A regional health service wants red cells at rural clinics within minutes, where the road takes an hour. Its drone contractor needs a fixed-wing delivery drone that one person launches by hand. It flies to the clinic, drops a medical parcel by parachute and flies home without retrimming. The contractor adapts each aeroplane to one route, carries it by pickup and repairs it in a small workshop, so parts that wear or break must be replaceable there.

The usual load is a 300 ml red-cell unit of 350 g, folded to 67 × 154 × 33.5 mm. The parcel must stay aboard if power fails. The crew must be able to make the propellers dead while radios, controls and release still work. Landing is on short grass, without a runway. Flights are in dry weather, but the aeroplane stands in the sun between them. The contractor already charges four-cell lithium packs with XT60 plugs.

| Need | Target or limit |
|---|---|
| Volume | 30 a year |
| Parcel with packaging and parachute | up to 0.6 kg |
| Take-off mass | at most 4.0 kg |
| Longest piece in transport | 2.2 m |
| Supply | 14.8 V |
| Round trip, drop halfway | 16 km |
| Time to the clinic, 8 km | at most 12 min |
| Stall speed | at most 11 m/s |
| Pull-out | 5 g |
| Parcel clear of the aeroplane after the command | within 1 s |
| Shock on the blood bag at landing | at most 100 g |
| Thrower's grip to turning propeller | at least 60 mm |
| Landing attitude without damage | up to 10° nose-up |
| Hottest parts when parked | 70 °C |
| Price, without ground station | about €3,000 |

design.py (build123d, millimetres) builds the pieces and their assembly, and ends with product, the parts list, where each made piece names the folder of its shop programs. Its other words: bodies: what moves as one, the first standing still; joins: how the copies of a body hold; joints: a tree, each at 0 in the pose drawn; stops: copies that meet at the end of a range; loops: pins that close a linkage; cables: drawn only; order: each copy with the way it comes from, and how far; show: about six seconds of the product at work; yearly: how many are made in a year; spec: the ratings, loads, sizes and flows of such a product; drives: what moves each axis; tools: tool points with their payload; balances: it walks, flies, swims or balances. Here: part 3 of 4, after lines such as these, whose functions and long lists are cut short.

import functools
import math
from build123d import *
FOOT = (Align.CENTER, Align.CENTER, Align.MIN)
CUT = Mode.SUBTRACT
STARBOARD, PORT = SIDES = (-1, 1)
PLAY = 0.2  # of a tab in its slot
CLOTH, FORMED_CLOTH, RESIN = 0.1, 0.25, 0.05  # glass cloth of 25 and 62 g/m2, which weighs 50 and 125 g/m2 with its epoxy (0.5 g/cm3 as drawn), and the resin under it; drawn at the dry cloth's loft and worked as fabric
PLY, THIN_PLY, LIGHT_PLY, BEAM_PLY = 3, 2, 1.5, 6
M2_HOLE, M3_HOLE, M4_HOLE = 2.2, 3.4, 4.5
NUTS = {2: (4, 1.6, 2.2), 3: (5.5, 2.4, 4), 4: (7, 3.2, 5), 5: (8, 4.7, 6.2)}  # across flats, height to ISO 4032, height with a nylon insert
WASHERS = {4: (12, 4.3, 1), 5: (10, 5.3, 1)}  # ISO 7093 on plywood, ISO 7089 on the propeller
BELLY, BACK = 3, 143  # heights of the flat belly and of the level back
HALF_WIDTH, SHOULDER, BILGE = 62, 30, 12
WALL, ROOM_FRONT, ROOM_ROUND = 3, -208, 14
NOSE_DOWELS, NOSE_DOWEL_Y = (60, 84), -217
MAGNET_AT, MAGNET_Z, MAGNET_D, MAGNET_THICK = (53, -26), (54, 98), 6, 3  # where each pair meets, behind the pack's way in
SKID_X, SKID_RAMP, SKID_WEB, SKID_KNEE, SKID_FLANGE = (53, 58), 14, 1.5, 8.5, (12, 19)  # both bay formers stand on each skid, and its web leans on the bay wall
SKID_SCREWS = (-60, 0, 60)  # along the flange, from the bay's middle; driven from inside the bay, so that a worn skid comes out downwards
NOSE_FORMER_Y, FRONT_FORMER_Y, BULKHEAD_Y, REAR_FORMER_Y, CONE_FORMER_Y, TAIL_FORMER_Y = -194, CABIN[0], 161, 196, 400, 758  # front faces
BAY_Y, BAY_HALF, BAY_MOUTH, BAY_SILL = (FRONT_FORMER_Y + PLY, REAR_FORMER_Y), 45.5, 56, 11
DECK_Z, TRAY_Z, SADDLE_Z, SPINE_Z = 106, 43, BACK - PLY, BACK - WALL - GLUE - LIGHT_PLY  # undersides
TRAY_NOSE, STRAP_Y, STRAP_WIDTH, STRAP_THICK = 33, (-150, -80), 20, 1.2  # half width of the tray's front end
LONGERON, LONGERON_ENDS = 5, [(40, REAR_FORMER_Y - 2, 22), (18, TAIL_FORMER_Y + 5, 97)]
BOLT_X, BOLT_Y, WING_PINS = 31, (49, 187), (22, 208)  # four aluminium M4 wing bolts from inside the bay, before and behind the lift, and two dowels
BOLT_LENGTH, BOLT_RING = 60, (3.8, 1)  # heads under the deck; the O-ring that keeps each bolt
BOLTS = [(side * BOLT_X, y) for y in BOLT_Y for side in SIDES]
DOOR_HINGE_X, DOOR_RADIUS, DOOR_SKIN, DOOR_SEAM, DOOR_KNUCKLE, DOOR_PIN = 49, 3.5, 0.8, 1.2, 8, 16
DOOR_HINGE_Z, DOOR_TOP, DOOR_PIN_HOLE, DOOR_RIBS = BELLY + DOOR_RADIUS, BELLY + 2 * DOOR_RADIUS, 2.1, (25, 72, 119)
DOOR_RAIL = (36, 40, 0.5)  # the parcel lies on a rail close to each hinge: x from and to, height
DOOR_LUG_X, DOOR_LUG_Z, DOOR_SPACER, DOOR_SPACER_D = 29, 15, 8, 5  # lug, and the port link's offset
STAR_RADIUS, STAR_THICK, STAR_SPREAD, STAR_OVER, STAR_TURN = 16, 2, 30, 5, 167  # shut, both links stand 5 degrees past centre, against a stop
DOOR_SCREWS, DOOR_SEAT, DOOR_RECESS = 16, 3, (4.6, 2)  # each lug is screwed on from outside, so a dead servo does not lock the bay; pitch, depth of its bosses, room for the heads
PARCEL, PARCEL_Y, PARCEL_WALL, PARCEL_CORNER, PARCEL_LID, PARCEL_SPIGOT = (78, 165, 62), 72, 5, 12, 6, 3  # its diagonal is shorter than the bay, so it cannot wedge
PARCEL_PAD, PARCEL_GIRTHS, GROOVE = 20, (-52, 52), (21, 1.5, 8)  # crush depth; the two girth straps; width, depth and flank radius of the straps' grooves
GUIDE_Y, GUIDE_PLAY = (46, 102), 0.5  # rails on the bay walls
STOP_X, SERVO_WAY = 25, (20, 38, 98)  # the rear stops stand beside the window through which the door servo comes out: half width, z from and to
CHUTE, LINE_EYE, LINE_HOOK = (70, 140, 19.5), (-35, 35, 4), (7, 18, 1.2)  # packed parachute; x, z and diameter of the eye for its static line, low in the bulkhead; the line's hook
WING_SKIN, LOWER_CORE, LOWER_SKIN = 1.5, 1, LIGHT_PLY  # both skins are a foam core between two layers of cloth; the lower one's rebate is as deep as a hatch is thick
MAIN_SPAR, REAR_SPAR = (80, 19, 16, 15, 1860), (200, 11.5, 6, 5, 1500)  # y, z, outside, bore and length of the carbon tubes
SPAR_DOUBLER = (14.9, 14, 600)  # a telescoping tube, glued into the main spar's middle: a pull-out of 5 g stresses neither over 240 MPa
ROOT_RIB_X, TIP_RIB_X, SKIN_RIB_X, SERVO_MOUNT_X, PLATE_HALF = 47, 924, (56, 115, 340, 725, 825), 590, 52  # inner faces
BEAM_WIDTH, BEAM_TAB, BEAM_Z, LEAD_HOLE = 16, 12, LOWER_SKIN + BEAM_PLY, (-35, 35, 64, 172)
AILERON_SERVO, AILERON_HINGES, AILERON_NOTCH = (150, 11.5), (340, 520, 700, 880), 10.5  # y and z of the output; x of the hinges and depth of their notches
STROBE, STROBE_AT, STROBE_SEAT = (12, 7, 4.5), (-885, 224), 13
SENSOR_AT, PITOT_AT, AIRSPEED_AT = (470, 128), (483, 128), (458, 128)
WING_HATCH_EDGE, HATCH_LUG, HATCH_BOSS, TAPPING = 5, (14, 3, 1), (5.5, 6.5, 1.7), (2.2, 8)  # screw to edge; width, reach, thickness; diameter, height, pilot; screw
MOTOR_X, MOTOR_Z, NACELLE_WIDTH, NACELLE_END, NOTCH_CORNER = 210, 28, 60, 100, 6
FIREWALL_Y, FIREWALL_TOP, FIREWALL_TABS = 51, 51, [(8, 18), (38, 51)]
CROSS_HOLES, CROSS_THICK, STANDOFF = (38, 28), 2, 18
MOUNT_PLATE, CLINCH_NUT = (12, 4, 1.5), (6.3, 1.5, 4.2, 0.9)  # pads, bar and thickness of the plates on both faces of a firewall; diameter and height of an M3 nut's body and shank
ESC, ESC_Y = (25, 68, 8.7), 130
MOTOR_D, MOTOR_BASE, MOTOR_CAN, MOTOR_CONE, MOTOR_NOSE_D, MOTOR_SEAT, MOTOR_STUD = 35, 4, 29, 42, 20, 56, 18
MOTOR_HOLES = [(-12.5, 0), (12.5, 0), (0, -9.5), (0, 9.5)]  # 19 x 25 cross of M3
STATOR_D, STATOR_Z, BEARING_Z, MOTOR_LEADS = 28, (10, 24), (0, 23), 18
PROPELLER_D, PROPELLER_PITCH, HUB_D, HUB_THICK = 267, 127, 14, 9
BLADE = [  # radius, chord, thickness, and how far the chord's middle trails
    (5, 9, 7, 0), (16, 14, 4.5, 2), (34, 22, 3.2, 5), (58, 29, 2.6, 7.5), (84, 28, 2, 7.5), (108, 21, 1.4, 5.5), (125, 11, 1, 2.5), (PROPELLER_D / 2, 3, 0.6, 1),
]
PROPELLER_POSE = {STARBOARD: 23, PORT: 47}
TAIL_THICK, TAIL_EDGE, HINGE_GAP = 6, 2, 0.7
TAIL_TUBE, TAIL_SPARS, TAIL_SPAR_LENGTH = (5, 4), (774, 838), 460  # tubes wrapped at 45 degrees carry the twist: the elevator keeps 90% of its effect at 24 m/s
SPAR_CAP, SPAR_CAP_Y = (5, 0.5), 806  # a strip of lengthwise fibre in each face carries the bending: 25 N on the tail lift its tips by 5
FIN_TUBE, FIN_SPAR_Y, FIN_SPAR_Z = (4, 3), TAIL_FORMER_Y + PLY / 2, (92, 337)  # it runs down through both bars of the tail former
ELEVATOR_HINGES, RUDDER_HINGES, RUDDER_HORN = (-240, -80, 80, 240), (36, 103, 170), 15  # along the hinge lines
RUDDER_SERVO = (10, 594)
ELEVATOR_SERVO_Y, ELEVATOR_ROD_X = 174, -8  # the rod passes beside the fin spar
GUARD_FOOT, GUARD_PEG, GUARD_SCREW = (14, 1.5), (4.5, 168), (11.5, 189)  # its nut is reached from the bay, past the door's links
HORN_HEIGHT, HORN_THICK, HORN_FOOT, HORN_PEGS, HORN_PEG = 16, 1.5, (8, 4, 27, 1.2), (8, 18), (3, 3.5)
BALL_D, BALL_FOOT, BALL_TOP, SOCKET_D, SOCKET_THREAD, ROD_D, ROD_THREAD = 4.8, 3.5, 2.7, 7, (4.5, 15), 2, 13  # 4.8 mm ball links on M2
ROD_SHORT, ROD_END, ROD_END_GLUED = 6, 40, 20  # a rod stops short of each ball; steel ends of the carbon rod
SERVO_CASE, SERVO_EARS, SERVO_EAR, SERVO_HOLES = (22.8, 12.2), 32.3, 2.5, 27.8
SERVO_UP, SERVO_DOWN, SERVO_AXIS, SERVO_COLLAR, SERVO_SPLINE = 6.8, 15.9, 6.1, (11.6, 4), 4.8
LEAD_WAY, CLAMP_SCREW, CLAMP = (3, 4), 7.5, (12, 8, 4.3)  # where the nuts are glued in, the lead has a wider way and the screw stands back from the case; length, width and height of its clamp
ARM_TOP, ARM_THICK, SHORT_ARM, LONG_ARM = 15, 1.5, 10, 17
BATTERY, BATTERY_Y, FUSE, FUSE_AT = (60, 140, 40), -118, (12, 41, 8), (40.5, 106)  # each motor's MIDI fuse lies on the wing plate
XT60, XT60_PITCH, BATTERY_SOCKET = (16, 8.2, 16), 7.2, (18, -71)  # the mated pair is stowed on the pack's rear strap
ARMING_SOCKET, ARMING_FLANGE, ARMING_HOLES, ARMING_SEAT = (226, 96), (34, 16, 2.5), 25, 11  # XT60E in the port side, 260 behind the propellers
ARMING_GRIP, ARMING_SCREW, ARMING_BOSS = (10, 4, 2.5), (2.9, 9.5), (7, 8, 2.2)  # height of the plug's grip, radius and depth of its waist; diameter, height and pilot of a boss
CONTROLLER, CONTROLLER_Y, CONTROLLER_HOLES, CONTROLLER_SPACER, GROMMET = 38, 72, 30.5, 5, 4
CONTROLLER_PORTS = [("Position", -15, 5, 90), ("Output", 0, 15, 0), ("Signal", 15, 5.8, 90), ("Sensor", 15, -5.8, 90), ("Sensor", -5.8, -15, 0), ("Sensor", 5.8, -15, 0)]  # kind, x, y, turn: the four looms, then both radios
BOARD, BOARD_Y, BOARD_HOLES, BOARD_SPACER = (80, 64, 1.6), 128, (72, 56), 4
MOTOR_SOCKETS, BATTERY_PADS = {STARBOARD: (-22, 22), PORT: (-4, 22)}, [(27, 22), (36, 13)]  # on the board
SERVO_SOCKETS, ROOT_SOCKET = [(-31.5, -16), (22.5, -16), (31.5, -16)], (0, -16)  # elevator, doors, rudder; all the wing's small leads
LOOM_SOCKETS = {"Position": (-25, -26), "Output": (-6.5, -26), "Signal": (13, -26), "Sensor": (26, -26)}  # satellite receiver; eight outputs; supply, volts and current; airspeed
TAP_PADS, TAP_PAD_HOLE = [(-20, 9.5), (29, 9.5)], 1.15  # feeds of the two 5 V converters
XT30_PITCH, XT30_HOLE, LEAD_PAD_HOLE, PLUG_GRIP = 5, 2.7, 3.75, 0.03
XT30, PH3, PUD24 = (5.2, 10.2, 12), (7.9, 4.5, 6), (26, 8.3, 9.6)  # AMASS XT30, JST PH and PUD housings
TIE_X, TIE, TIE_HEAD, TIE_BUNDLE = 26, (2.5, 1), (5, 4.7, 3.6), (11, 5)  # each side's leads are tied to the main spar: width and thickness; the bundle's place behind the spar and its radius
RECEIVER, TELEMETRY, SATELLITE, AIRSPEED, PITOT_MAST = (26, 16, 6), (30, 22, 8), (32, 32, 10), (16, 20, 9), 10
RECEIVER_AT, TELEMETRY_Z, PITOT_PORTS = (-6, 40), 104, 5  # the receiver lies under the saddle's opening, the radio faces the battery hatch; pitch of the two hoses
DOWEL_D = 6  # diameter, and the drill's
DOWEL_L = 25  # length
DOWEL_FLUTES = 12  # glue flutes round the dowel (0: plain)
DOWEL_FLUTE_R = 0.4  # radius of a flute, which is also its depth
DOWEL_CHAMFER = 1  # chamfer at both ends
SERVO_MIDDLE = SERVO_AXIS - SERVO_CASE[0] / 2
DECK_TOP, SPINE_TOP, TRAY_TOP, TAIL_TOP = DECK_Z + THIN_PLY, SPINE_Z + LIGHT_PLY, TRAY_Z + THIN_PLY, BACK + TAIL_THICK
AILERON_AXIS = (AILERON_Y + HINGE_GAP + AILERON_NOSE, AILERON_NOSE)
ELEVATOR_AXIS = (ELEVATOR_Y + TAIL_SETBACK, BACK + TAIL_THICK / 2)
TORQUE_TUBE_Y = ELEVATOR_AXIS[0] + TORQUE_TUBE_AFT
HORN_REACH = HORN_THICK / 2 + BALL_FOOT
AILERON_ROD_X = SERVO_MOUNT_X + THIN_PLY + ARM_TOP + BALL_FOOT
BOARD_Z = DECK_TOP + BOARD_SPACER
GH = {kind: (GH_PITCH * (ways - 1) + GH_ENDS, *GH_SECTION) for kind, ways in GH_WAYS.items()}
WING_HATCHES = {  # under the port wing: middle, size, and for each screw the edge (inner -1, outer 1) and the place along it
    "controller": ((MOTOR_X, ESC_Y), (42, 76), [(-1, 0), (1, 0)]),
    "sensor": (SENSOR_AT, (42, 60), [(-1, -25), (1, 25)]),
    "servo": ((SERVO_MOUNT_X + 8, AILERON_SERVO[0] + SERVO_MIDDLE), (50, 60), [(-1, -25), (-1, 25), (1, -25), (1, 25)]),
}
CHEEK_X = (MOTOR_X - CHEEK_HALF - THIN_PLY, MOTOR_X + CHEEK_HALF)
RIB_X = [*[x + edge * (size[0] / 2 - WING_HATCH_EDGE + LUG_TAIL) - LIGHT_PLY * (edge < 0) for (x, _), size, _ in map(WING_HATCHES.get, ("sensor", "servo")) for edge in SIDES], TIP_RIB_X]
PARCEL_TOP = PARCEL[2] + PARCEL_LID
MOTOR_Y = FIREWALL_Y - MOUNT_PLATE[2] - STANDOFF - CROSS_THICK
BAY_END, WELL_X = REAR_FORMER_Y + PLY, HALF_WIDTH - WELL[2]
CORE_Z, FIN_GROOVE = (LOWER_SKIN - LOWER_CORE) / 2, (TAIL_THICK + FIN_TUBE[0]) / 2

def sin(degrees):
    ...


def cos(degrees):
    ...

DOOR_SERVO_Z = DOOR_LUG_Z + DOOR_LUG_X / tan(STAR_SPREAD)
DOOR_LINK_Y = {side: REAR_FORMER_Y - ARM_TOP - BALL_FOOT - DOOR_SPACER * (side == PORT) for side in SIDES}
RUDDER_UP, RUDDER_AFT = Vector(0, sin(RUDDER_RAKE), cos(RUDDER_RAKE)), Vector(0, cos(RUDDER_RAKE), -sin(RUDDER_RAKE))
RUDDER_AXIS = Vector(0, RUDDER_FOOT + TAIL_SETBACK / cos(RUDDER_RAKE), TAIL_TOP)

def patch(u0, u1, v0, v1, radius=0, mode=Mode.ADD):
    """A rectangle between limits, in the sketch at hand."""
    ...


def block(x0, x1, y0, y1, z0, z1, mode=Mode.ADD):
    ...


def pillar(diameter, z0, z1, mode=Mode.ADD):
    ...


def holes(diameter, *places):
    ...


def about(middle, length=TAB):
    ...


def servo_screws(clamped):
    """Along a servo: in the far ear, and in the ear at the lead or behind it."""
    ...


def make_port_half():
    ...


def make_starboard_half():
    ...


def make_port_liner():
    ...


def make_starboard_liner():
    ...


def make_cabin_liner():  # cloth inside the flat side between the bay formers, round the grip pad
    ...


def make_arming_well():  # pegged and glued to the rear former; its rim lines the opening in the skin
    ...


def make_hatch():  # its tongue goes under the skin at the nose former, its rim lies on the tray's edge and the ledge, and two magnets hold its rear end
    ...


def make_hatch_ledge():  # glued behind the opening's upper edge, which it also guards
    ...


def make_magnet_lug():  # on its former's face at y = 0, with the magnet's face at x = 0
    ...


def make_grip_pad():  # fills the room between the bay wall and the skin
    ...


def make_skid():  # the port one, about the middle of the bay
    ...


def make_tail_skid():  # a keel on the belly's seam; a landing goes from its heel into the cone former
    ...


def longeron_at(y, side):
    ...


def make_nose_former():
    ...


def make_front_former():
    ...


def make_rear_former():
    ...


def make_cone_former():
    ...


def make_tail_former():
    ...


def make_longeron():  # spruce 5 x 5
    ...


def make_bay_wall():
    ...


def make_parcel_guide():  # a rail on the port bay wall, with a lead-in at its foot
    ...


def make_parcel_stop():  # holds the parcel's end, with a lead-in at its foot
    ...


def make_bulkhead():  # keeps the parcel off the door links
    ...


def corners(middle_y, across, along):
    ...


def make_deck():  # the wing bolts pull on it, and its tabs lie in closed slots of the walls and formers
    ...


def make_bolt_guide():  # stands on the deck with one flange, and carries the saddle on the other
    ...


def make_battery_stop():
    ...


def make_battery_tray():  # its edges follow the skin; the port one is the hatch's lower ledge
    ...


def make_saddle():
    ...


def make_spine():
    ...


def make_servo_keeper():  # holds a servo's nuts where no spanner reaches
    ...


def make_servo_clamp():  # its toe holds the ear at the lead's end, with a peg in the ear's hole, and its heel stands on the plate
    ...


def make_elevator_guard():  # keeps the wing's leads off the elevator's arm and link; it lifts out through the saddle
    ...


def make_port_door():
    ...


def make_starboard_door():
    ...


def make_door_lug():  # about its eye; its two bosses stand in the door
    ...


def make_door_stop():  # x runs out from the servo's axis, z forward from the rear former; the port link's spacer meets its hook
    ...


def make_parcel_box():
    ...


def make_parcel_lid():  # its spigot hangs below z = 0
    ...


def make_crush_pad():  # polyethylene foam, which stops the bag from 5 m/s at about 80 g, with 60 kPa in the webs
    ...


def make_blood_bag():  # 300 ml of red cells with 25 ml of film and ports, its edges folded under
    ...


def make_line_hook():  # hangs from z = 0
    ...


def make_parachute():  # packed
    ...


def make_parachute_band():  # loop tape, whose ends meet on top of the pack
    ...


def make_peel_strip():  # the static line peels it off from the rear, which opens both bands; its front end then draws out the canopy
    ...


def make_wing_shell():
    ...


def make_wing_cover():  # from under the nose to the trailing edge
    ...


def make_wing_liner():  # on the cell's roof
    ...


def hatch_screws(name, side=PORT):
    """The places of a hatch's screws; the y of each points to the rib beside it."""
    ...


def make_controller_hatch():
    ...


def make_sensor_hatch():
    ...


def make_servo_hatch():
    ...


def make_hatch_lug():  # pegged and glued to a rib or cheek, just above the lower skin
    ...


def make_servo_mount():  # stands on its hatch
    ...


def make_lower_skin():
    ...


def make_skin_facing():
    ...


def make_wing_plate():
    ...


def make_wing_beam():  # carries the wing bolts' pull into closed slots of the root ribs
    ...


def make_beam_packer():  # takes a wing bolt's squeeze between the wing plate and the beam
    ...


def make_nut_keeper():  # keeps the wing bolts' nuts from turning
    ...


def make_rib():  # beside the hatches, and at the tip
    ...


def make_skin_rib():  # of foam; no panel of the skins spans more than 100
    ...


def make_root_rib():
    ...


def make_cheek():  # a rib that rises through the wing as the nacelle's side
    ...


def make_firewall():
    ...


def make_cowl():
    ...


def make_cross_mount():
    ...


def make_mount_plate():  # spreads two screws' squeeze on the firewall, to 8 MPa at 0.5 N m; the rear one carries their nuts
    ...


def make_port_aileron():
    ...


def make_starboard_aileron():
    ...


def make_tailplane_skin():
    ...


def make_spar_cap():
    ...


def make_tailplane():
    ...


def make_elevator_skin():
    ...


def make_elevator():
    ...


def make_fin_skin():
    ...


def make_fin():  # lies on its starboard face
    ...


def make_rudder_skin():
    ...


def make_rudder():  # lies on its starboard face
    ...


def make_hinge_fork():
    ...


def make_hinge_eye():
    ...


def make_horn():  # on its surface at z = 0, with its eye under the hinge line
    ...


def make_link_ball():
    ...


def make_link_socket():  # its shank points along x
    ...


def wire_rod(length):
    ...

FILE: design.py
def rod_length(linkage):
    _, (near, _), (far, _) = LINKAGES[linkage]
    return round((far - near).length - 2 * ROD_SHORT)


def make_aileron_rod():
    return wire_rod(rod_length("port aileron"))


def make_rudder_rod():
    return wire_rod(rod_length("rudder"))


def make_door_rod():
    return wire_rod(rod_length("port door"))


def make_rod_end():
    return wire_rod(ROD_END)


def make_tube(outside, bore, length):
    with BuildPart() as tube:
        Cylinder(outside / 2, length, align=FOOT)
        Cylinder(bore / 2, length, align=FOOT, mode=CUT)
    return tube.part


# ---- Bought: motor, propeller, servo

def make_motor_base():
    with BuildPart() as base:
        pillar(MOTOR_D - 3, 0, MOTOR_BASE)
        block(-5.5, 5.5, -MOTOR_LEADS - 2, 0, 0, MOTOR_BASE)  # the three leads leave here
        pillar(12, 0, BEARING_Z[1] + 4)
        pillar(7, 0, MOTOR_CAN, CUT)
        for z in BEARING_Z:
            pillar(9, z, z + 4, CUT)
        with Locations(*MOTOR_HOLES):
            pillar(3, 0, MOTOR_BASE, CUT)
        with PolarLocations(11, 4, 45):
            pillar(5, 0, MOTOR_BASE, CUT)
    return base.part


def make_motor_bearing():  # 684-2Z
    with BuildPart() as bearing:
        pillar(9, 0, 4)
        pillar(4.04, 0, 4, CUT)
        for z in (0, 3.7):
            with BuildSketch(Plane.XY.offset(z)):
                Circle(3.9)
                Circle(2.8, mode=CUT)
            extrude(amount=0.3, mode=CUT)
    return bearing.part


def make_motor_stator():  # twelve wound teeth
    with BuildPart() as stator:
        pillar(STATOR_D, *STATOR_Z)
        pillar(STATOR_D - 2, STATOR_Z[0] - 3, STATOR_Z[1] + 3)
        pillar(12, 0, MOTOR_CAN, CUT)
        with PolarLocations(12, 12):
            Box(8, 1.2, 2 * MOTOR_CAN, mode=CUT)
    return stator.part


def make_motor_can():  # steel ring with fourteen magnets
    with BuildPart() as can:
        pillar(MOTOR_D, MOTOR_BASE + 0.5, MOTOR_CAN)
        pillar(MOTOR_D - 2.6, 0, MOTOR_CAN, CUT)
        with Locations((0, 0, sum(STATOR_Z) / 2)):
            with PolarLocations(STATOR_D / 2 + 1.4, 14):
                Box(2.1, 5, STATOR_Z[1] - STATOR_Z[0])
    return can.part

def make_motor_cone():
    rim, big, small = MOTOR_CAN + 2.5, MOTOR_D / 2, MOTOR_NOSE_D / 2
    with BuildPart() as cone:
        with BuildSketch(Plane.XZ):
            Polygon((big, MOTOR_CAN), (big, rim), (big - 1.5, rim + 1), (small, MOTOR_CONE), (2, MOTOR_CONE), (2, MOTOR_CONE - 4), (small - 0.5, MOTOR_CONE - 2.5), (big - 2.5, MOTOR_CAN), align=None)
        revolve(axis=Axis.Z)
        with BuildSketch(Plane.XY.offset(MOTOR_CAN)):
            with PolarLocations(small + 3, 8):
                SlotOverall(4.6, 3)
        extrude(amount=MOTOR_CONE, mode=CUT)
    return cone.part


def make_motor_shaft():  # with its circlip and the propeller adapter
    with BuildPart() as shaft:
        pillar(4, -1.8, MOTOR_CONE)
        pillar(5.6, -0.8, -0.1)
        pillar(MOTOR_NOSE_D - 2, MOTOR_CONE, MOTOR_CONE + 3)
        pillar(HUB_D - 2, MOTOR_CONE, MOTOR_SEAT)
        pillar(5, MOTOR_SEAT, MOTOR_SEAT + MOTOR_STUD)
        chamfer(shaft.edges().group_by(Axis.Z)[-1], 0.5)
    return shaft.part


def make_propeller():  # both turn clockwise, seen from behind
    sections = []
    for radius, chord, thick, trail in BLADE:
        pitch = min(math.degrees(math.atan(PROPELLER_PITCH / (2 * math.pi * radius))), 36)
        sections.append(Plane((radius, 0, HUB_THICK / 2), x_dir=(0, cos(pitch), sin(pitch)), z_dir=(1, 0, 0)) * Pos(-trail, 0) * Ellipse(chord / 2, thick / 2))
    with BuildPart() as blade:
        loft(sections)
    with BuildPart() as propeller:
        pillar(HUB_D, 0, HUB_THICK)
        with PolarLocations(0, 2):
            add(blade.part)
        pillar(5.1, 0, HUB_THICK, CUT)
    return propeller.part


def make_servo_case():
    collar, height = SERVO_COLLAR
    with BuildPart() as case:
        block(*about(SERVO_MIDDLE, SERVO_CASE[0]), *about(0, SERVO_CASE[1]), -SERVO_DOWN, SERVO_UP)
        fillet(case.edges().filter_by(Axis.Z), 0.6)
        with BuildSketch():
            patch(*about(SERVO_MIDDLE, SERVO_EARS), *about(0, SERVO_CASE[1]), 1)
            holes(M2_HOLE, *[(x, 0) for x in about(SERVO_MIDDLE, SERVO_HOLES)])
        extrude(amount=SERVO_EAR)
        pillar(collar, SERVO_UP, SERVO_UP + height)
        with Locations((-collar / 2 - 0.8, 0)):
            pillar(5.6, SERVO_UP, SERVO_UP + height)
        pillar(SERVO_SPLINE + 0.1, SERVO_UP, SERVO_UP + height, CUT)
    return case.part


def servo_output(arms, radii, thick):
    """The splined output with a horn and its screw."""
    with BuildPart() as output:
        pillar(SERVO_SPLINE, SERVO_UP + 0.1, ARM_TOP)
        pillar(SERVO_SPLINE + 2.4, SERVO_UP + SERVO_COLLAR[1] + 0.1, ARM_TOP)
        pillar(3.6, ARM_TOP, ARM_TOP + 0.8)
        with BuildSketch(Plane.XY.offset(ARM_TOP - thick)):
            with PolarLocations(0, arms):
                SlotCenterPoint((radii[-1] / 2, 0), (radii[-1], 0), 5)
                holes(2.1, *[(radius, 0) for radius in radii])
        extrude(amount=thick)
    return output.part


def make_servo_arm():
    return servo_output(1, (SHORT_ARM, LONG_ARM), ARM_THICK)


def make_short_arm():
    return servo_output(1, (SHORT_ARM,), ARM_THICK)


def make_servo_star():
    return servo_output(180 // STAR_SPREAD, (STAR_RADIUS,), STAR_THICK)


# ---- Bought: electrics

def make_pack(size, edge):
    with BuildPart() as pack:
        Box(*size, align=FOOT)
        fillet(pack.edges().filter_by(Axis.Y), edge)
    return pack.part


def make_battery():  # with its balance lead and plug
    pack, front, top = make_pack(BATTERY, 3), -BATTERY[1] / 2, BATTERY[2]
    with BuildPart() as battery:
        add(pack)
        block(-20, -8, front + 2, front + 16, top, top + 1.2)
        block(-24, -4, front + 16, front + 24, top, top + 4)
    return battery.part


def make_strap(width, low, high):  # hook and loop
    with BuildPart() as strap:
        with BuildSketch(Plane.XZ):
            patch(*about(0, width + 2 * STRAP_THICK), low - STRAP_THICK, high + STRAP_THICK, STRAP_THICK)
            patch(*about(0, width), low, high, mode=CUT)
        extrude(amount=STRAP_WIDTH / 2, both=True)
    return strap.part


def mouth(size):
    """Of a socket's housing, with a rib that keys it."""
    with BuildSketch() as opening:
        Rectangle(size[0] - 1.4, size[1] - 1.4)
        with Locations((size[0] / 2 - 0.7, size[1] / 2 - 0.7)):
            Rectangle(1.4, 1.4, rotation=45, mode=CUT)
    return opening.sketch


def make_socket(size):
    opening = mouth(size)
    with BuildPart() as socket:
        Box(*size, align=FOOT)
        extrude(Pos(0, 0, size[2]) * opening, -size[2] / 2, mode=CUT)
    return socket.part


def plug_top(size):
    return size[2] * 1.5


def make_plug(size):  # as it sits in its socket
    opening = mouth([side + PLUG_GRIP for side in size])
    with BuildPart() as plug:
        block(*about(0, size[0]), *about(0, size[1]), size[2], plug_top(size))
        extrude(Pos(0, 0, size[2]) * opening, -size[2] / 2)
    return plug.part


def make_arming_socket():  # AMASS XT60E
    socket = make_socket(XT60)
    with BuildPart() as flanged:
        add(socket)
        with BuildSketch(Plane.XY.offset(ARMING_SEAT)):
            RectangleRounded(*ARMING_FLANGE[:2], 4)
            Rectangle(*XT60[:2], mode=CUT)
            holes(3.2, *[(x, 0) for x in about(0, ARMING_HOLES)])
        extrude(amount=ARMING_FLANGE[2])
    return flanged.part


def make_loop_plug():  # the wire that joins its pins is potted in a waisted grip, for finger and thumb
    plug, top, (height, radius, waist) = make_plug(XT60), plug_top(XT60), ARMING_GRIP
    with BuildPart() as loop:
        add(plug)
        with BuildSketch(Plane.XZ) as grip:
            patch(*about(0, XT60[0]), top, top + height)
            fillet(grip.vertices().group_by(Axis.Y)[-1], 1.5)
            holes(2 * radius, *[(x, top + radius) for x in about(0, XT60[0] + 2 * (radius - waist))])
        extrude(amount=XT60[1] / 2, both=True)
    return loop.part


def tie_loop(grow):
    """Round the main spar and the leads behind it."""
    reach, large, small = TIE_BUNDLE[0], MAIN_SPAR[2] / 2 + grow, TIE_BUNDLE[1] + grow
    lean = math.degrees(math.asin((large - small) / reach))
    side = [(large * sin(lean), large * cos(lean)), (reach + small * sin(lean), small * cos(lean))]
    with BuildSketch() as loop:
        with BuildLine():
            for way in SIDES:
                Line(*[(y, way * z) for y, z in side])
            for (y, z), crown in zip(side, (-large, reach + small)):
                ThreePointArc((y, z), (crown, 0), (y, -z))
        make_face()
    return loop.sketch


def make_lead_tie():  # drawn shut, with its tail cut off
    (width, thick), (length, across, height), outer, inner = TIE, TIE_HEAD, tie_loop(TIE[1]), tie_loop(0)
    with BuildPart() as tie:
        extrude(outer, width / 2, both=True)
        block(*about(0, length), -MAIN_SPAR[2] / 2 - height, -MAIN_SPAR[2] / 2 - thick / 4, *about(0, across))
        extrude(inner, across, both=True, mode=CUT)
    return tie.part


def controller_ports():
    return [(kind, Location((x, y, (GROMMET + BOARD[2]) / 2), (0, 0, turn))) for kind, x, y, turn in CONTROLLER_PORTS]


def make_flight_controller():
    sockets, board = [place * make_socket(GH[kind]) for kind, place in controller_ports()], about(GROMMET / 2, BOARD[2])
    with BuildPart() as controller:
        with BuildSketch(Plane.XY.offset(board[0])):
            RectangleRounded(CONTROLLER, CONTROLLER, 3.5)
        extrude(amount=BOARD[2])
        with Locations(*corners(0, CONTROLLER_HOLES, CONTROLLER_HOLES)):
            pillar(6, 0, GROMMET)
            pillar(3.1, 0, GROMMET, CUT)
        block(-7, 5, -4, 8, board[1], board[1] + 1.4)  # processor
        block(-2, 2, -10, -6, board[1], board[1] + 1)  # gyroscopes and accelerometers
        block(6, 9, -9, -6, board[1], board[1] + 1)  # barometer
        add(sockets)
    return controller.part


def make_receiver():
    with BuildPart() as receiver:
        Box(*RECEIVER, align=FOOT)
        with Locations((-9, 0)):
            pillar(4, 6, 12)  # aerial
    return receiver.part


def make_telemetry_radio():
    with BuildPart() as radio:
        Box(*TELEMETRY, align=FOOT)
        with Locations(Plane((-15, 0, 4.5), z_dir=(-1, 0, 0))):
            pillar(6, 0, 28)  # helical aerial
    return radio.part


def make_pitot():  # its mast goes up through the hatch; the front nipple gives total pressure, the rear one static
    with BuildPart() as pitot:
        for (width, z0, z1) in ((5, -18, PITOT_MAST - 4), (11, -1, 0)):
            with BuildSketch(Plane.XY.offset(z0)):
                SlotCenterToCenter(PITOT_PORTS, width, rotation=90)
            extrude(amount=z1 - z0)
        with Locations(*[(0, y) for y in about(0, PITOT_PORTS)]):
            pillar(2.4, 0, PITOT_MAST)
            pillar(1.2, 0, PITOT_MAST, CUT)
        with Locations(Plane((0, 0, -15.5), z_dir=(0, -1, 0))):
            pillar(4, 0, 56)
            pillar(1.5, 36, 56, CUT)
        with Locations(Plane((0, -32, -15.5), z_dir=(1, 0, 0))):  # static holes
            Cylinder(0.4, 4, mode=CUT)
    return pitot.part


def make_strobe():
    with BuildPart() as strobe:
        with BuildSketch():
            RectangleRounded(*STROBE[:2], 1.5)
        extrude(amount=STROBE[2])
        fillet(strobe.edges().group_by(Axis.Z)[-1], 1)
    return strobe.part


def make_power_board():
    with BuildPart() as board:
        with BuildSketch():
            RectangleRounded(*BOARD[:2], 3)
            holes(3.2, *corners(0, *BOARD_HOLES))
            holes(LEAD_PAD_HOLE, *BATTERY_PADS)
            holes(TAP_PAD_HOLE, *TAP_PADS)
            holes(XT30_HOLE, *[(x, pin) for x, y in MOTOR_SOCKETS.values() for pin in about(y, XT30_PITCH)])
        extrude(amount=BOARD[2])
    return board.part


# ---- Bought: fasteners

def make_screw(diameter, length, head, height, key):
    with BuildPart() as screw:
        pillar(head, 0, height)
        fillet(screw.edges().group_by(Axis.Z)[-1], height * (0.75 if height < diameter else 0.1))
        pillar(diameter, -length, 0)
        chamfer(screw.edges().group_by(Axis.Z)[0], diameter * 0.12)
        with BuildSketch(Plane.XY.offset(height)):
            RegularPolygon(key / 2, 6, major_radius=False)
        extrude(amount=-height * 0.55, mode=CUT)
    return screw.part


def make_cap_screw(diameter, length):  # ISO 4762
    head, key = {2: (3.8, 1.5), 4: (7, 3)}[diameter]
    return make_screw(diameter, length, head, diameter, key)


def make_button_screw(length):  # ISO 7380 M3
    return make_screw(3, length, 5.7, 1.65, 2)


def make_tapping_screw(diameter, length):  # pan head, for plastics
    head, height, point = 1.9 * diameter, 0.83 * diameter, 0.8 * diameter
    with BuildPart() as screw:
        with BuildSketch(Plane.XZ):
            Polygon((0, -length), (diameter / 10, -length), (diameter / 2, point - length), (diameter / 2, 0), (head / 2, 0), (head / 2, height * 0.57), (head / 3, height), (0, height), align=None)
        revolve(axis=Axis.Z)
        with Locations((0, 0, height)):
            with PolarLocations(0, 2, angular_range=180):
                Box(diameter, 0.5, 2, mode=CUT)
    return screw.part


def make_lock_nut(diameter):  # ISO 10511
    flats, hexagon, height = NUTS[diameter]
    with BuildPart() as nut:
        with BuildSketch():
            RegularPolygon(flats / 2, 6, major_radius=False)
        extrude(amount=hexagon)
        pillar(flats * 0.94, hexagon, height)
        fillet(nut.edges().group_by(Axis.Z)[-1], flats * 0.06)
        pillar(diameter, 0, height, CUT)
    return nut.part


def make_o_ring(bore, cord):
    with BuildPart() as ring:
        Torus((bore + cord) / 2, cord / 2)
    return ring.part


def make_clinch_nut():
    body, height, shank, depth = CLINCH_NUT
    with BuildPart() as nut:
        pillar(body, 0, height)
        pillar(shank, -depth, 0)
        pillar(3, -depth, height, CUT)
    return nut.part


def make_pin(diameter, length):
    with BuildPart() as pin:
        pillar(diameter, 0, length)
        chamfer(pin.edges().filter_by(GeomType.CIRCLE), min(diameter * 0.1, length * 0.07))
    return pin.part


def make_nut(diameter):  # ISO 4032
    flats, height, _ = NUTS[diameter]
    with BuildPart() as nut:
        with BuildSketch():
            RegularPolygon(flats / 2, 6, major_radius=False)
            Circle(diameter / 2, mode=CUT)
        extrude(amount=height)
    return nut.part


def make_dowel():
    with BuildPart() as dowel:
        with BuildSketch():
            Circle(DOWEL_D / 2)
            for k in range(DOWEL_FLUTES):
                a = 2 * math.pi * (k + 0.5) / DOWEL_FLUTES
                with Locations((DOWEL_D / 2 * math.cos(a), DOWEL_D / 2 * math.sin(a))):
                    Circle(DOWEL_FLUTE_R, mode=Mode.SUBTRACT)
        extrude(amount=DOWEL_L / 2, both=True)
        with BuildPart(mode=Mode.INTERSECT):  # a wider rod whose chamfers trim the ends
            Cylinder(DOWEL_D / 2 + 1, DOWEL_L)
            chamfer(edges().filter_by(GeomType.CIRCLE), DOWEL_CHAMFER + 1)
    return dowel.part


# ---- Where the pieces stand

X, Y, Z = Vector(1, 0, 0), Vector(0, 1, 0), Vector(0, 0, 1)
WING, UPSIDE_DOWN = Pos(0, 0, BACK), Rot(180, 0, 0)
UPRIGHT = Plane.YZ.offset(-TAIL_THICK / 2).location
WING_SKINS = [WING * Pos(0, 0, LOWER_SKIN) * Rot(0, 180, 0), WING]
TAIL_FACES = (-CLOTH, TAIL_THICK)
TAIL_SKINS = [WING * Pos(0, 0, z) * place for z in TAIL_FACES for place in (Pos(0, 0, CLOTH) * Rot(0, 180, 0), Pos())]


def frame(origin, z, x=None):
    return Plane(origin, x_dir=x, z_dir=z).location


def across(y, thickness=PLY, x=0):
    """For a former whose front face is at y."""
    return frame((x, y + thickness, 0), -Y, X)


def along(x, thickness=THIN_PLY, side=PORT):
    """For a rib or wall whose inner face is at x."""
    return frame((x if side == PORT else -x - thickness, 0, 0), X, Y)


def way_of(place, direction):
    return (place * Pos(direction)).position - place.position


def spot(place, *point):
    return (place * Pos(*point)).position


def longeron_way(side):
    return (longeron_at(1, side) - longeron_at(0, side)).normalized()


MOTORS = [WING * frame((side * MOTOR_X, MOTOR_Y, MOTOR_Z), -Y, X) for side in SIDES]
ROTORS = [motor * Rot(0, 0, side * PROPELLER_POSE[side]) for side, motor in zip(SIDES, MOTORS)]
SERVOS = {  # case, turn of the horn, thickness of the plate
    "starboard aileron": (WING * frame((-SERVO_MOUNT_X - THIN_PLY, *AILERON_SERVO), -X, Y), 90, THIN_PLY),
    "port aileron": (WING * frame((SERVO_MOUNT_X + THIN_PLY, *AILERON_SERVO), X, Y), -90, THIN_PLY),
    "elevator": (frame((ELEVATOR_ROD_X - SHORT_ARM, ELEVATOR_SERVO_Y, DECK_TOP), Z, -Y), 90, THIN_PLY),
    "rudder": (frame((*RUDDER_SERVO, SPINE_TOP), Z, Y), -90, LIGHT_PLY),
    "door": (frame((0, REAR_FORMER_Y, DOOR_SERVO_Z), -Y, Z) * Rot(0, 0, STAR_OVER), -STAR_SPREAD, PLY),
}
OUTPUTS = {name: case * Rot(0, 0, turn) for name, (case, turn, _) in SERVOS.items()}
HORNS = {
    "starboard aileron": WING * Pos(HORN_REACH - AILERON_ROD_X, AILERON_AXIS[0], 0),
    "port aileron": WING * Pos(AILERON_ROD_X - HORN_REACH, AILERON_AXIS[0], 0),
    "elevator": Pos(ELEVATOR_ROD_X + HORN_REACH, ELEVATOR_AXIS[0], BACK),
    "rudder": frame(RUDDER_AXIS + RUDDER_UP * RUDDER_HORN + X * (TAIL_THICK / 2), -X, RUDDER_UP),
}
HINGES = {
    "starboard aileron": [WING * Pos(-x, *AILERON_AXIS) for x in AILERON_HINGES],
    "port aileron": [WING * Pos(x, *AILERON_AXIS) for x in AILERON_HINGES],
    "elevator": [Pos(x, *ELEVATOR_AXIS) for x in ELEVATOR_HINGES],
    "rudder": [frame(RUDDER_AXIS + RUDDER_UP * up, -X, RUDDER_UP) for up in RUDDER_HINGES],
}


def surface_linkage(name, arm, side=PORT):
    output, horn = OUTPUTS[name], HORNS[name]
    return name, (spot(output, arm, 0, ARM_TOP + BALL_FOOT), way_of(output, Z)), (spot(horn, side * HORN_REACH, 0, -HORN_HEIGHT), way_of(horn, X) * side)


def door_linkage(side):
    y, turn = DOOR_LINK_Y[side], -side * STAR_SPREAD - STAR_OVER
    return "door", (Vector(STAR_RADIUS * sin(turn), y, DOOR_SERVO_Z + STAR_RADIUS * cos(turn)), -Y), (Vector(side * DOOR_LUG_X, y, DOOR_LUG_Z), Y)


LINKAGES = {  # the servo, then centre and screw axis of the ball on its horn and of the ball on the surface or door
    "starboard aileron": surface_linkage("starboard aileron", LONG_ARM, STARBOARD),
    "port aileron": surface_linkage("port aileron", LONG_ARM),
    "elevator": surface_linkage("elevator", SHORT_ARM, STARBOARD),
    "rudder": surface_linkage("rudder", LONG_ARM),
    "starboard door": door_linkage(STARBOARD),
    "port door": door_linkage(PORT),
}
BALLS = [frame(centre, axis) for _, *ends in LINKAGES.values() for centre, axis in ends]
STAR_BALL, SPACED_BALL = len(BALLS) - 4, len(BALLS) - 2  # the port door's link stands off the star, so that it passes over the other
DOOR_LUGS = [Pos(side * DOOR_LUG_X, DOOR_LINK_Y[side] - HORN_REACH) for side in SIDES]


def ball_seats(k):
    """Where a ball's screw head and its nut bear."""
    grip = {STAR_BALL: STAR_THICK, SPACED_BALL: STAR_THICK + DOOR_SPACER}.get(k, ARM_THICK)
    return BALLS[k] * Pos(0, 0, BALL_TOP), BALLS[k] * Pos(0, 0, -BALL_FOOT - grip) * UPSIDE_DOWN


def rod_way(name):
    _, (near, _), (far, _) = LINKAGES[name]
    return (far - near).normalized()


def socket_places():
    places = []
    for name, (_, *ends) in LINKAGES.items():
        for (centre, axis), way in zip(ends, (rod_way(name), -rod_way(name))):
            places.append(frame(centre, axis - way * axis.dot(way), way))
    return places


def rod_place(name, length, shift=0):
    """For a rod or tube of that length, in the middle of a linkage."""
    _, (near, _), (far, _) = LINKAGES[name]
    return frame((near + far) / 2 + rod_way(name) * (shift - length / 2), rod_way(name))


ELEVATOR_TUBE = rod_length("elevator") - 2 * (ROD_END - ROD_END_GLUED)
KEPT_SERVOS, LONG_ARMS = ("rudder", "door"), ("starboard aileron", "port aileron", "rudder")
EARS = [(case * Pos(x, y), plate, CLAMP[2] if x > 0 and name in KEPT_SERVOS else SERVO_EAR) for name, (case, _, plate) in SERVOS.items() for x, y in servo_screws(name in KEPT_SERVOS)]
BOARD_PLACE = Pos(0, BOARD_Y, BOARD_Z)
BOARD_TOP = BOARD_PLACE * Pos(0, 0, BOARD[2])
CONTROLLER_PLACE = Pos(0, CONTROLLER_Y, DECK_TOP + CONTROLLER_SPACER)
BOARD_POSTS, CONTROLLER_POSTS = corners(BOARD_Y, *BOARD_HOLES), corners(CONTROLLER_Y, CONTROLLER_HOLES, CONTROLLER_HOLES)
BATTERY_PLUG = frame((*BATTERY_SOCKET, TRAY_TOP + BATTERY[2] + STRAP_THICK + XT60[1] / 2), -Y, X)
ARMING_PLUG = frame((WELL_X - ARMING_SEAT, *ARMING_SOCKET), X, Y)
ROOT_PLUG = BOARD_TOP * Pos(*ROOT_SOCKET)
LOOM_PLUGS = {kind: [BOARD_TOP * Pos(*place), *[CONTROLLER_PLACE * port for other, port in controller_ports() if other == kind]] for kind, place in LOOM_SOCKETS.items()}  # on the power board, then on the flight controller
PARCEL_PLACE = Pos(0, PARCEL_Y, DOOR_TOP + DOOR_RAIL[2])
CHUTE_PLACE = PARCEL_PLACE * Pos(0, 0, PARCEL_TOP + STRAP_THICK)
STRIP_PLACE = CHUTE_PLACE * Pos(0, 0, CHUTE[2] + STRAP_THICK)
HOOK_PLACE = Pos(LINE_EYE[0], BULKHEAD_Y + THIN_PLY / 2, LINE_EYE[1] - LINE_EYE[2] / 2 + LINE_HOOK[2] / 2 + PLAY)
FUSE_PLACES = {side: WING * Pos(side * FUSE_AT[0], FUSE_AT[1], LOWER_SKIN) for side in SIDES}
TELEMETRY_PLACE = frame((0, FRONT_FORMER_Y, TELEMETRY_Z), -Y, X)
SATELLITE_PLACE = WING * Pos(-SENSOR_AT[0], SENSOR_AT[1], LOWER_SKIN)
HATCH_SCREWS = [WING * place for side in SIDES for name in WING_HATCHES for place in hatch_screws(name, side)]
MOUNT_DEPTHS = [CROSS_THICK + STANDOFF + MOUNT_PLATE[2] + k * (PLY + MOUNT_PLATE[2]) for k in (0, 1)]  # of the mount plates' rear faces, behind a motor's base
NUT_Z = BEAM_Z + BEAM_PLY + WASHERS[4][2]

if __name__ == "__main__":
    rib, root_rib, beam, nut_keeper, cheek, firewall, cowl = make_rib(), make_root_rib(), make_wing_beam(), make_nut_keeper(), make_cheek(), make_firewall(), make_cowl()
    controller_hatch, sensor_hatch, servo_hatch, hatch_lug, hatch_screw = make_controller_hatch(), make_sensor_hatch(), make_servo_hatch(), make_hatch_lug(), make_tapping_screw(*TAPPING)
    servo_mount, servo_keeper, grip_pad, skin_rib, packer, bolt_guide = make_servo_mount(), make_servo_keeper(), make_grip_pad(), make_skin_rib(), make_beam_packer(), make_bolt_guide()
    girth, harness = (make_strap(PARCEL[k] - 2 * GROOVE[1], (k + 1) * STRAP_THICK, PARCEL_TOP - (k + 1) * STRAP_THICK) for k in (0, 1))
    door_lug, band, bay_wall, cabin_liner, clamp, lead_tie = make_door_lug(), make_parachute_band(), make_bay_wall(), make_cabin_liner(), make_servo_clamp(), make_lead_tie()
    tail_tube, fuse, bolt_ring, arming_screw = make_tube(*TAIL_TUBE, TAIL_SPAR_LENGTH), make_pack(FUSE, 2), make_o_ring(*BOLT_RING), make_tapping_screw(*ARMING_SCREW)
    lower_skin, facing, spar_cap, fin_skin, rudder_skin = make_lower_skin(), make_skin_facing(), make_spar_cap(), make_fin_skin(), make_rudder_skin()
    cross, standoff, mount_plate, clinch_nut, esc = make_cross_mount(), make_tube(6, 3.2, STANDOFF), make_mount_plate(), make_clinch_nut(), make_pack(ESC, 2)
    base, bearing, stator, can, cone, shaft, propeller = make_motor_base(), make_motor_bearing(), make_motor_stator(), make_motor_can(), make_motor_cone(), make_motor_shaft(), make_propeller()
    case, arm, fork, eye, horn, ball, socket = make_servo_case(), make_servo_arm(), make_hinge_fork(), make_hinge_eye(), make_horn(), make_link_ball(), make_link_socket()
    aileron_rod, door_rod, rod_end, longeron, skid, lug, strap = make_aileron_rod(), make_door_rod(), make_rod_end(), make_longeron(), make_skid(), make_magnet_lug(), make_strap(BATTERY[0], -THIN_PLY, BATTERY[2])
    m2x8, m2x10, m2x12, wing_bolt, m3x6, m3x12, m3x16, m3x30 = *[make_cap_screw(2, length) for length in (8, 10, 12)], make_cap_screw(4, BOLT_LENGTH), *map(make_button_screw, (6, 12, 16, 30))
    m2_nut, m3_nut, m4_nut, m5_nut = map(make_lock_nut, NUTS)
    m4_washer, m5_washer = (make_tube(*size) for size in WASHERS.values())
    dowel, wing_pin, door_pin, magnet = make_dowel(), make_pin(4, 8), make_pin(ROD_D, DOOR_PIN), make_pin(MAGNET_D, MAGNET_THICK)
    board_spacer, controller_spacer = make_tube(6, 3.2, BOARD_SPACER), make_tube(6, 3.2, CONTROLLER_SPACER)
    xt60_socket, xt30_socket, ph_socket = map(make_socket, (XT60, XT30, PH3))
    xt60_plug, xt30_plug, ph_plug, position_plug, output_plug, signal_plug, sensor_plug = map(make_plug, (XT60, XT30, PH3, *GH.values()))
    guide, stop, tailplane_skin, elevator_skin, rod_nut = make_parcel_guide(), make_parcel_stop(), make_tailplane_skin(), make_elevator_skin(), make_nut(ROD_D)
    posts = [motor * Pos(x, y, -CROSS_THICK) for motor in MOTORS for x, y in corners(0, *CROSS_HOLES)]
    assembly = Compound(children=[
        Pos() * make_port_half(),  # Port fuselage half-1
        Pos() * make_starboard_half(),  # Starboard fuselage half-1
        Pos() * make_port_liner(),  # Port cone liner-1
        Pos() * make_starboard_liner(),  # Starboard cone liner-1
        *[along(HALF_WIDTH - WALL - RESIN - CLOTH, CLOTH, side) * cabin_liner for side in SIDES],  # Cabin liner
        *[frame((0, NOSE_DOWEL_Y, z), X) * dowel for z in NOSE_DOWELS],  # Nose dowel
        across(NOSE_FORMER_Y) * make_nose_former(),  # Nose former-1
        across(FRONT_FORMER_Y) * make_front_former(),  # Front bay former-1
        across(REAR_FORMER_Y) * make_rear_former(),  # Rear bay former-1
        across(CONE_FORMER_Y) * make_cone_former(),  # Cone former-1
        across(TAIL_FORMER_Y) * make_tail_former(),  # Tail former-1
        across(BULKHEAD_Y, THIN_PLY) * make_bulkhead(),  # Bay bulkhead-1
        *[along(BAY_HALF, LIGHT_PLY, side) * bay_wall for side in SIDES],  # Bay wall
        *[Pos(0, y) * Rot(0, 0, turn) * across(-PLY / 2) * guide for turn in (180, 0) for y in GUIDE_Y],  # Parcel guide
        Pos(0, BAY_Y[0]) * along(-PLY / 2) * stop,  # Parcel stop-1
        *[Pos(side * STOP_X, BULKHEAD_Y) * Rot(0, 0, 180) * along(-PLY / 2) * stop for side in SIDES],  # Parcel stop
        *[along(BAY_HALF + LIGHT_PLY, HALF_WIDTH - WALL - BAY_HALF - LIGHT_PLY, side) * grip_pad for side in SIDES],  # Grip pad
        Pos(0, 0, DECK_Z) * make_deck(),  # Deck-1
        Pos(0, 0, TRAY_Z) * make_battery_tray(),  # Battery tray-1

        Pos(0, FRONT_FORMER_Y, TRAY_TOP) * make_battery_stop(),  # Battery stop-1
        *[Pos(*bolt, DECK_TOP) * bolt_guide for bolt in BOLTS],  # Bolt guide
        *[Pos(*bolt, DECK_TOP + BOLT_RING[1] / 2) * bolt_ring for bolt in BOLTS],  # Bolt ring
        Pos(0, 0, SADDLE_Z) * make_saddle(),  # Wing saddle-1
        Pos(0, 0, SPINE_Z) * make_spine(),  # Spine-1
        *[frame(longeron_at(LONGERON_ENDS[0][1], side), longeron_way(side), longeron_way(side).cross(Z)) * longeron for side in SIDES],  # Longeron
        *[Pos(0, sum(BAY_Y) / 2) * Rot(0, 0, turn) * skid for turn in (180, 0)],  # Skid
        *[frame((side * BAY_HALF, sum(BAY_Y) / 2 + y, sum(SKID_FLANGE) / 2), -X * side) * hatch_screw for side in SIDES for y in SKID_SCREWS],  # Skid screw
        Pos() * make_tail_skid(),  # Tail skid-1
        Pos() * make_hatch(),  # Battery hatch-1
        Pos() * make_hatch_ledge(),  # Hatch ledge-1
        *[Pos(MAGNET_AT[0], FRONT_FORMER_Y, z) * UPSIDE_DOWN * lug for z in MAGNET_Z],  # Magnet lug
        *[frame((*MAGNET_AT, z), X * way) * magnet for way in (-1, 1) for z in MAGNET_Z],  # Magnet
        Pos() * make_starboard_door(),  # Starboard door-1
        Pos() * make_port_door(),  # Port door-1
        *[place * Pos(0, 0, DOOR_LUG_Z) * door_lug for place in DOOR_LUGS],  # Door lug
        *[place * Pos(x, 0, BELLY + DOOR_RECESS[1]) * UPSIDE_DOWN * hatch_screw for place in DOOR_LUGS for x in about(0, DOOR_SCREWS)],  # Door screw
        *[frame((side * DOOR_HINGE_X, y, DOOR_HINGE_Z), Y * way) * door_pin for side in SIDES for y, way in ((FRONT_FORMER_Y, 1), (REAR_FORMER_Y + PLY, -1))],  # Door pin
        across(REAR_FORMER_Y) * Pos(0, DOOR_SERVO_Z, PLY) * Rot(0, 0, 90 + STAR_SPREAD + STAR_OVER) * make_door_stop(),  # Door stop-1
        PARCEL_PLACE * make_parcel_box(),  # Parcel box-1
        PARCEL_PLACE * Pos(0, 0, PARCEL_WALL) * make_crush_pad(),  # Crush pad-1
        PARCEL_PLACE * Pos(0, 0, PARCEL_WALL + PARCEL_PAD) * make_blood_bag(),  # Blood bag-1
        PARCEL_PLACE * Pos(0, 0, PARCEL[2]) * make_parcel_lid(),  # Parcel lid-1
        PARCEL_PLACE * Rot(0, 0, 90) * harness,  # Harness strap-1
        *[PARCEL_PLACE * Pos(0, y) * girth for y in PARCEL_GIRTHS],  # Parcel strap
        CHUTE_PLACE * make_parachute(),  # Parachute-1
        *[CHUTE_PLACE * Pos(0, y) * band for y in PARCEL_GIRTHS],  # Parachute band
        STRIP_PLACE * make_peel_strip(),  # Peel strip-1
        HOOK_PLACE * make_line_hook(),  # Line hook-1
        WING * make_wing_shell(),  # Wing shell-1
        WING * make_wing_cover(),  # Wing cover-1
        WING * make_wing_liner(),  # Wing liner-1
        *[place * Pos(0, 0, CORE_Z) * lower_skin for place in WING_SKINS],  # Lower skin
        *[place * Pos(0, 0, z) * facing for place in WING_SKINS for z in (CORE_Z - CLOTH, CORE_Z + LOWER_CORE)],  # Skin facing
        *[place * controller_hatch for place in WING_SKINS],  # Controller hatch
        *[place * sensor_hatch for place in WING_SKINS],  # Sensor hatch
        *[place * servo_hatch for place in WING_SKINS],  # Servo hatch
        *[place * Pos(0, 0, LOWER_SKIN) * hatch_lug for place in HATCH_SCREWS],  # Hatch lug
        *[place * UPSIDE_DOWN * hatch_screw for place in HATCH_SCREWS],  # Hatch screw
        WING * make_wing_plate(),  # Wing plate-1
        *[WING * Pos(*bolt, LOWER_SKIN) * packer for bolt in BOLTS],  # Beam packer
        *[WING * Pos(0, y, BEAM_Z) * beam for y in BOLT_Y],  # Wing beam
        *[WING * Pos(0, y, NUT_Z) * nut_keeper for y in BOLT_Y],  # Nut keeper
        *[WING * Pos(*bolt, NUT_Z) * m4_nut for bolt in BOLTS],  # Wing bolt nut
        *[Pos(*bolt, DECK_Z) * UPSIDE_DOWN * m4_washer for bolt in BOLTS],  # Wing washer
        *[WING * Pos(*bolt, NUT_Z) * UPSIDE_DOWN * m4_washer for bolt in BOLTS],  # Wing washer
        *[Pos(*bolt, DECK_Z - WASHERS[4][2]) * UPSIDE_DOWN * wing_bolt for bolt in BOLTS],  # Wing bolt
        *[WING * Pos(0, y, -PLY) * wing_pin for y in WING_PINS],  # Wing dowel
        WING * frame((-MAIN_SPAR[4] / 2, *MAIN_SPAR[:2]), X) * make_tube(*MAIN_SPAR[2:]),  # Main spar-1
        WING * frame((-SPAR_DOUBLER[2] / 2, *MAIN_SPAR[:2]), X) * make_tube(*SPAR_DOUBLER),  # Spar doubler-1
        WING * frame((-REAR_SPAR[4] / 2, *REAR_SPAR[:2]), X) * make_tube(*REAR_SPAR[2:]),  # Rear spar-1
        *[WING * frame((side * TIE_X, *MAIN_SPAR[:2]), X, Y) * lead_tie for side in SIDES],  # Lead tie
        *[WING * along(ROOT_RIB_X, side=side) * root_rib for side in SIDES],  # Root rib
        *[WING * along(x, LIGHT_PLY, side) * rib for side in SIDES for x in RIB_X],  # Rib
        *[WING * along(x, PLY, side) * skin_rib for side in SIDES for x in SKIN_RIB_X],  # Skin rib
        *[WING * along(SERVO_MOUNT_X, side=side) * servo_mount for side in SIDES],  # Servo mount
        *[WING * along(x, side=side) * cheek for side in SIDES for x in CHEEK_X],  # Nacelle cheek
        *[WING * across(FIREWALL_Y, x=side * MOTOR_X) * firewall for side in SIDES],  # Firewall
        *[WING * Pos(side * MOTOR_X, ESC_Y, LOWER_SKIN) * esc for side in SIDES],  # Speed controller
        *[WING * Pos(side * MOTOR_X, 0) * cowl for side in SIDES],  # Cowl
        *[post * UPSIDE_DOWN * standoff for post in posts],  # Standoff
        *[motor * Pos(x, 0, -depth) * mount_plate for motor in MOTORS for depth in MOUNT_DEPTHS for x in about(0, CROSS_HOLES[0])],  # Mount plate
        *[post * Pos(0, 0, CROSS_THICK - MOUNT_DEPTHS[1]) * UPSIDE_DOWN * clinch_nut for post in posts],  # Mount nut
        *[post * Pos(0, 0, CROSS_THICK) * m3x30 for post in posts],  # Mount screw
        *[motor * Pos(0, 0, -CROSS_THICK) * cross for motor in MOTORS],  # Cross mount
        *[motor * Pos(x, y, -CROSS_THICK) * UPSIDE_DOWN * m3x6 for motor in MOTORS for x, y in MOTOR_HOLES],  # Motor screw
        *[motor * base for motor in MOTORS],  # Motor base
        *[motor * Pos(0, 0, z) * bearing for motor in MOTORS for z in BEARING_Z],  # Motor bearing
        *[motor * stator for motor in MOTORS],  # Motor stator
        *[rotor * can for rotor in ROTORS],  # Motor can
        *[rotor * cone for rotor in ROTORS],  # Motor cone
        *[rotor * shaft for rotor in ROTORS],  # Motor shaft
        *[rotor * Pos(0, 0, MOTOR_SEAT) * propeller for rotor in ROTORS],  # Propeller
        *[rotor * Pos(0, 0, MOTOR_SEAT + HUB_THICK) * m5_washer for rotor in ROTORS],  # Propeller washer
        *[rotor * Pos(0, 0, MOTOR_SEAT + HUB_THICK + WASHERS[5][2]) * m5_nut for rotor in ROTORS],  # Propeller nut
        WING * make_starboard_aileron(),  # Starboard aileron-1
        WING * make_port_aileron(),  # Port aileron-1
        WING * Pos(*STROBE_AT, STROBE_SEAT) * make_strobe(),  # Strobe-1
        WING * Pos(*PITOT_AT) * make_pitot(),  # Pitot tube-1
        WING * Pos(*AIRSPEED_AT, LOWER_SKIN) * make_pack(AIRSPEED, 1),  # Airspeed sensor-1
        WING * make_tailplane(),  # Tailplane-1
        *[WING * frame((-TAIL_SPAR_LENGTH / 2, y, TAIL_TUBE[0] / 2), X) * tail_tube for y in TAIL_SPARS],  # Tailplane spar
        *[WING * Pos(0, SPAR_CAP_Y, z) * spar_cap for z in (0, TAIL_THICK - SPAR_CAP[1])],  # Spar cap
        *[place * tailplane_skin for place in TAIL_SKINS],  # Tailplane skin
        WING * make_elevator(),  # Elevator-1
        WING * frame((-TAIL_SPAR_LENGTH / 2, TORQUE_TUBE_Y, TAIL_TUBE[0] / 2), X) * make_tube(*TAIL_TUBE, TAIL_SPAR_LENGTH),  # Torque tube-1
        *[place * elevator_skin for place in TAIL_SKINS],  # Elevator skin
        UPRIGHT * make_fin(),  # Fin-1
        *[UPRIGHT * Pos(0, 0, z) * fin_skin for z in TAIL_FACES],  # Fin skin
        Pos(0, FIN_SPAR_Y, FIN_SPAR_Z[0]) * make_tube(*FIN_TUBE, FIN_SPAR_Z[1] - FIN_SPAR_Z[0]),  # Fin spar-1
        UPRIGHT * make_rudder(),  # Rudder-1
        *[UPRIGHT * Pos(0, 0, z) * rudder_skin for z in TAIL_FACES],  # Rudder skin
        *[place * fork for places in HINGES.values() for place in places],  # Hinge fork
        *[place * eye for places in HINGES.values() for place in places],  # Hinge eye
        *[place * horn for place in HORNS.values()],  # Horn
        *[place * case for place, _, _ in SERVOS.values()],  # Servo case
        *[OUTPUTS[name] * arm for name in LONG_ARMS],  # Servo arm
        OUTPUTS["elevator"] * make_short_arm(),  # Short servo arm-1
        OUTPUTS["door"] * make_servo_star(),  # Servo star-1
        *[ear * Pos(0, 0, head) * m2x10 for ear, _, head in EARS],  # Servo screw
        *[ear * Pos(0, 0, -plate) * UPSIDE_DOWN * m2_nut for ear, plate, _ in EARS],  # Servo nut
        *[SERVOS[name][0] * Pos(0, 0, -SERVOS[name][2] - THIN_PLY) * servo_keeper for name in KEPT_SERVOS],  # Servo keeper
        *[SERVOS[name][0] * clamp for name in KEPT_SERVOS],  # Servo clamp
        Pos() * make_elevator_guard(),  # Elevator guard-1
        Pos(*GUARD_SCREW, DECK_TOP + GUARD_FOOT[1]) * m2x8,  # Guard screw-1
        Pos(*GUARD_SCREW, DECK_Z) * UPSIDE_DOWN * m2_nut,  # Guard nut-1
        *[place * ball for place in BALLS],  # Link ball
        *[place * socket for place in socket_places()],  # Link socket
        *[place * frame((SOCKET_THREAD[1], 0, 0), X, Y) * rod_nut for place in socket_places()],  # Rod nut
        *[ball_seats(k)[0] * m2x12 for k in range(len(BALLS)) if k != SPACED_BALL],  # Link screw
        ball_seats(SPACED_BALL)[0] * make_cap_screw(2, 20),  # Long link screw-1
        BALLS[SPACED_BALL] * Pos(0, 0, -BALL_FOOT - DOOR_SPACER) * make_tube(DOOR_SPACER_D, M2_HOLE, DOOR_SPACER),  # Link spacer-1
        *[ball_seats(k)[1] * m2_nut for k in range(len(BALLS))],  # Link nut
        *[rod_place(name, rod_length(name)) * aileron_rod for name in ("starboard aileron", "port aileron")],  # Aileron rod
        rod_place("rudder", rod_length("rudder")) * make_rudder_rod(),  # Rudder rod-1
        *[rod_place(name, rod_length(name)) * door_rod for name in ("starboard door", "port door")],  # Door rod
        rod_place("elevator", ELEVATOR_TUBE) * make_tube(4, ROD_D + 0.1, ELEVATOR_TUBE),  # Elevator rod-1
        *[rod_place("elevator", 0, way * rod_length("elevator") / 2) * Rot(90 + 90 * way, 0, 0) * rod_end for way in (-1, 1)],  # Rod end
        Pos(0, BATTERY_Y, TRAY_TOP) * make_battery(),  # Battery-1
        *[Pos(0, y, TRAY_TOP) * strap for y in STRAP_Y],  # Battery strap
        *[place * fuse for place in FUSE_PLACES.values()],  # Fuse
        BATTERY_PLUG * xt60_socket,  # XT60 socket-1
        BATTERY_PLUG * xt60_plug,  # Battery plug-1
        ARMING_PLUG * make_arming_socket(),  # Arming socket-1
        ARMING_PLUG * make_loop_plug(),  # Arming plug-1
        Pos() * make_arming_well(),  # Arming well-1
        *[ARMING_PLUG * Pos(x, 0, ARMING_SEAT + ARMING_FLANGE[2]) * arming_screw for x in about(0, ARMING_HOLES)],  # Arming screw
        BOARD_PLACE * make_power_board(),  # Power board-1
        *[Pos(x, y, DECK_TOP) * board_spacer for x, y in BOARD_POSTS],  # Board spacer
        *[Pos(x, y, BOARD_Z + BOARD[2]) * m3x12 for x, y in BOARD_POSTS],  # Board screw
        *[BOARD_TOP * Pos(*place) * xt30_socket for place in MOTOR_SOCKETS.values()],  # XT30 socket
        *[BOARD_TOP * Pos(*place) * xt30_plug for place in MOTOR_SOCKETS.values()],  # XT30 plug
        *[BOARD_TOP * Pos(*place) * ph_socket for place in SERVO_SOCKETS],  # Servo socket
        *[BOARD_TOP * Pos(*place) * ph_plug for place in SERVO_SOCKETS],  # Servo plug
        ROOT_PLUG * make_socket(PUD24),  # Root socket-1
        ROOT_PLUG * make_plug(PUD24),  # Root plug-1
        LOOM_PLUGS["Position"][0] * make_socket(GH["Position"]),  # Position socket-1
        *[place * position_plug for place in LOOM_PLUGS["Position"]],  # Position plug
        LOOM_PLUGS["Output"][0] * make_socket(GH["Output"]),  # Output socket-1
        *[place * output_plug for place in LOOM_PLUGS["Output"]],  # Output plug
        LOOM_PLUGS["Signal"][0] * make_socket(GH["Signal"]),  # Signal socket-1
        *[place * signal_plug for place in LOOM_PLUGS["Signal"]],  # Signal plug
        LOOM_PLUGS["Sensor"][0] * make_socket(GH["Sensor"]),  # Sensor socket-1
        *[place * sensor_plug for place in LOOM_PLUGS["Sensor"]],  # Sensor plug
        CONTROLLER_PLACE * make_flight_controller(),  # Flight controller-1
        *[Pos(x, y, DECK_TOP) * controller_spacer for x, y in CONTROLLER_POSTS],  # Controller spacer
        *[Pos(x, y, DECK_TOP + CONTROLLER_SPACER + GROMMET) * m3x16 for x, y in CONTROLLER_POSTS],  # Controller screw
        *[Pos(x, y, DECK_Z) * UPSIDE_DOWN * m3_nut for x, y in BOARD_POSTS + CONTROLLER_POSTS],  # Deck nut
        Pos(*RECEIVER_AT, DECK_TOP) * make_receiver(),  # Control receiver-1
        TELEMETRY_PLACE * make_telemetry_radio(),  # Telemetry radio-1
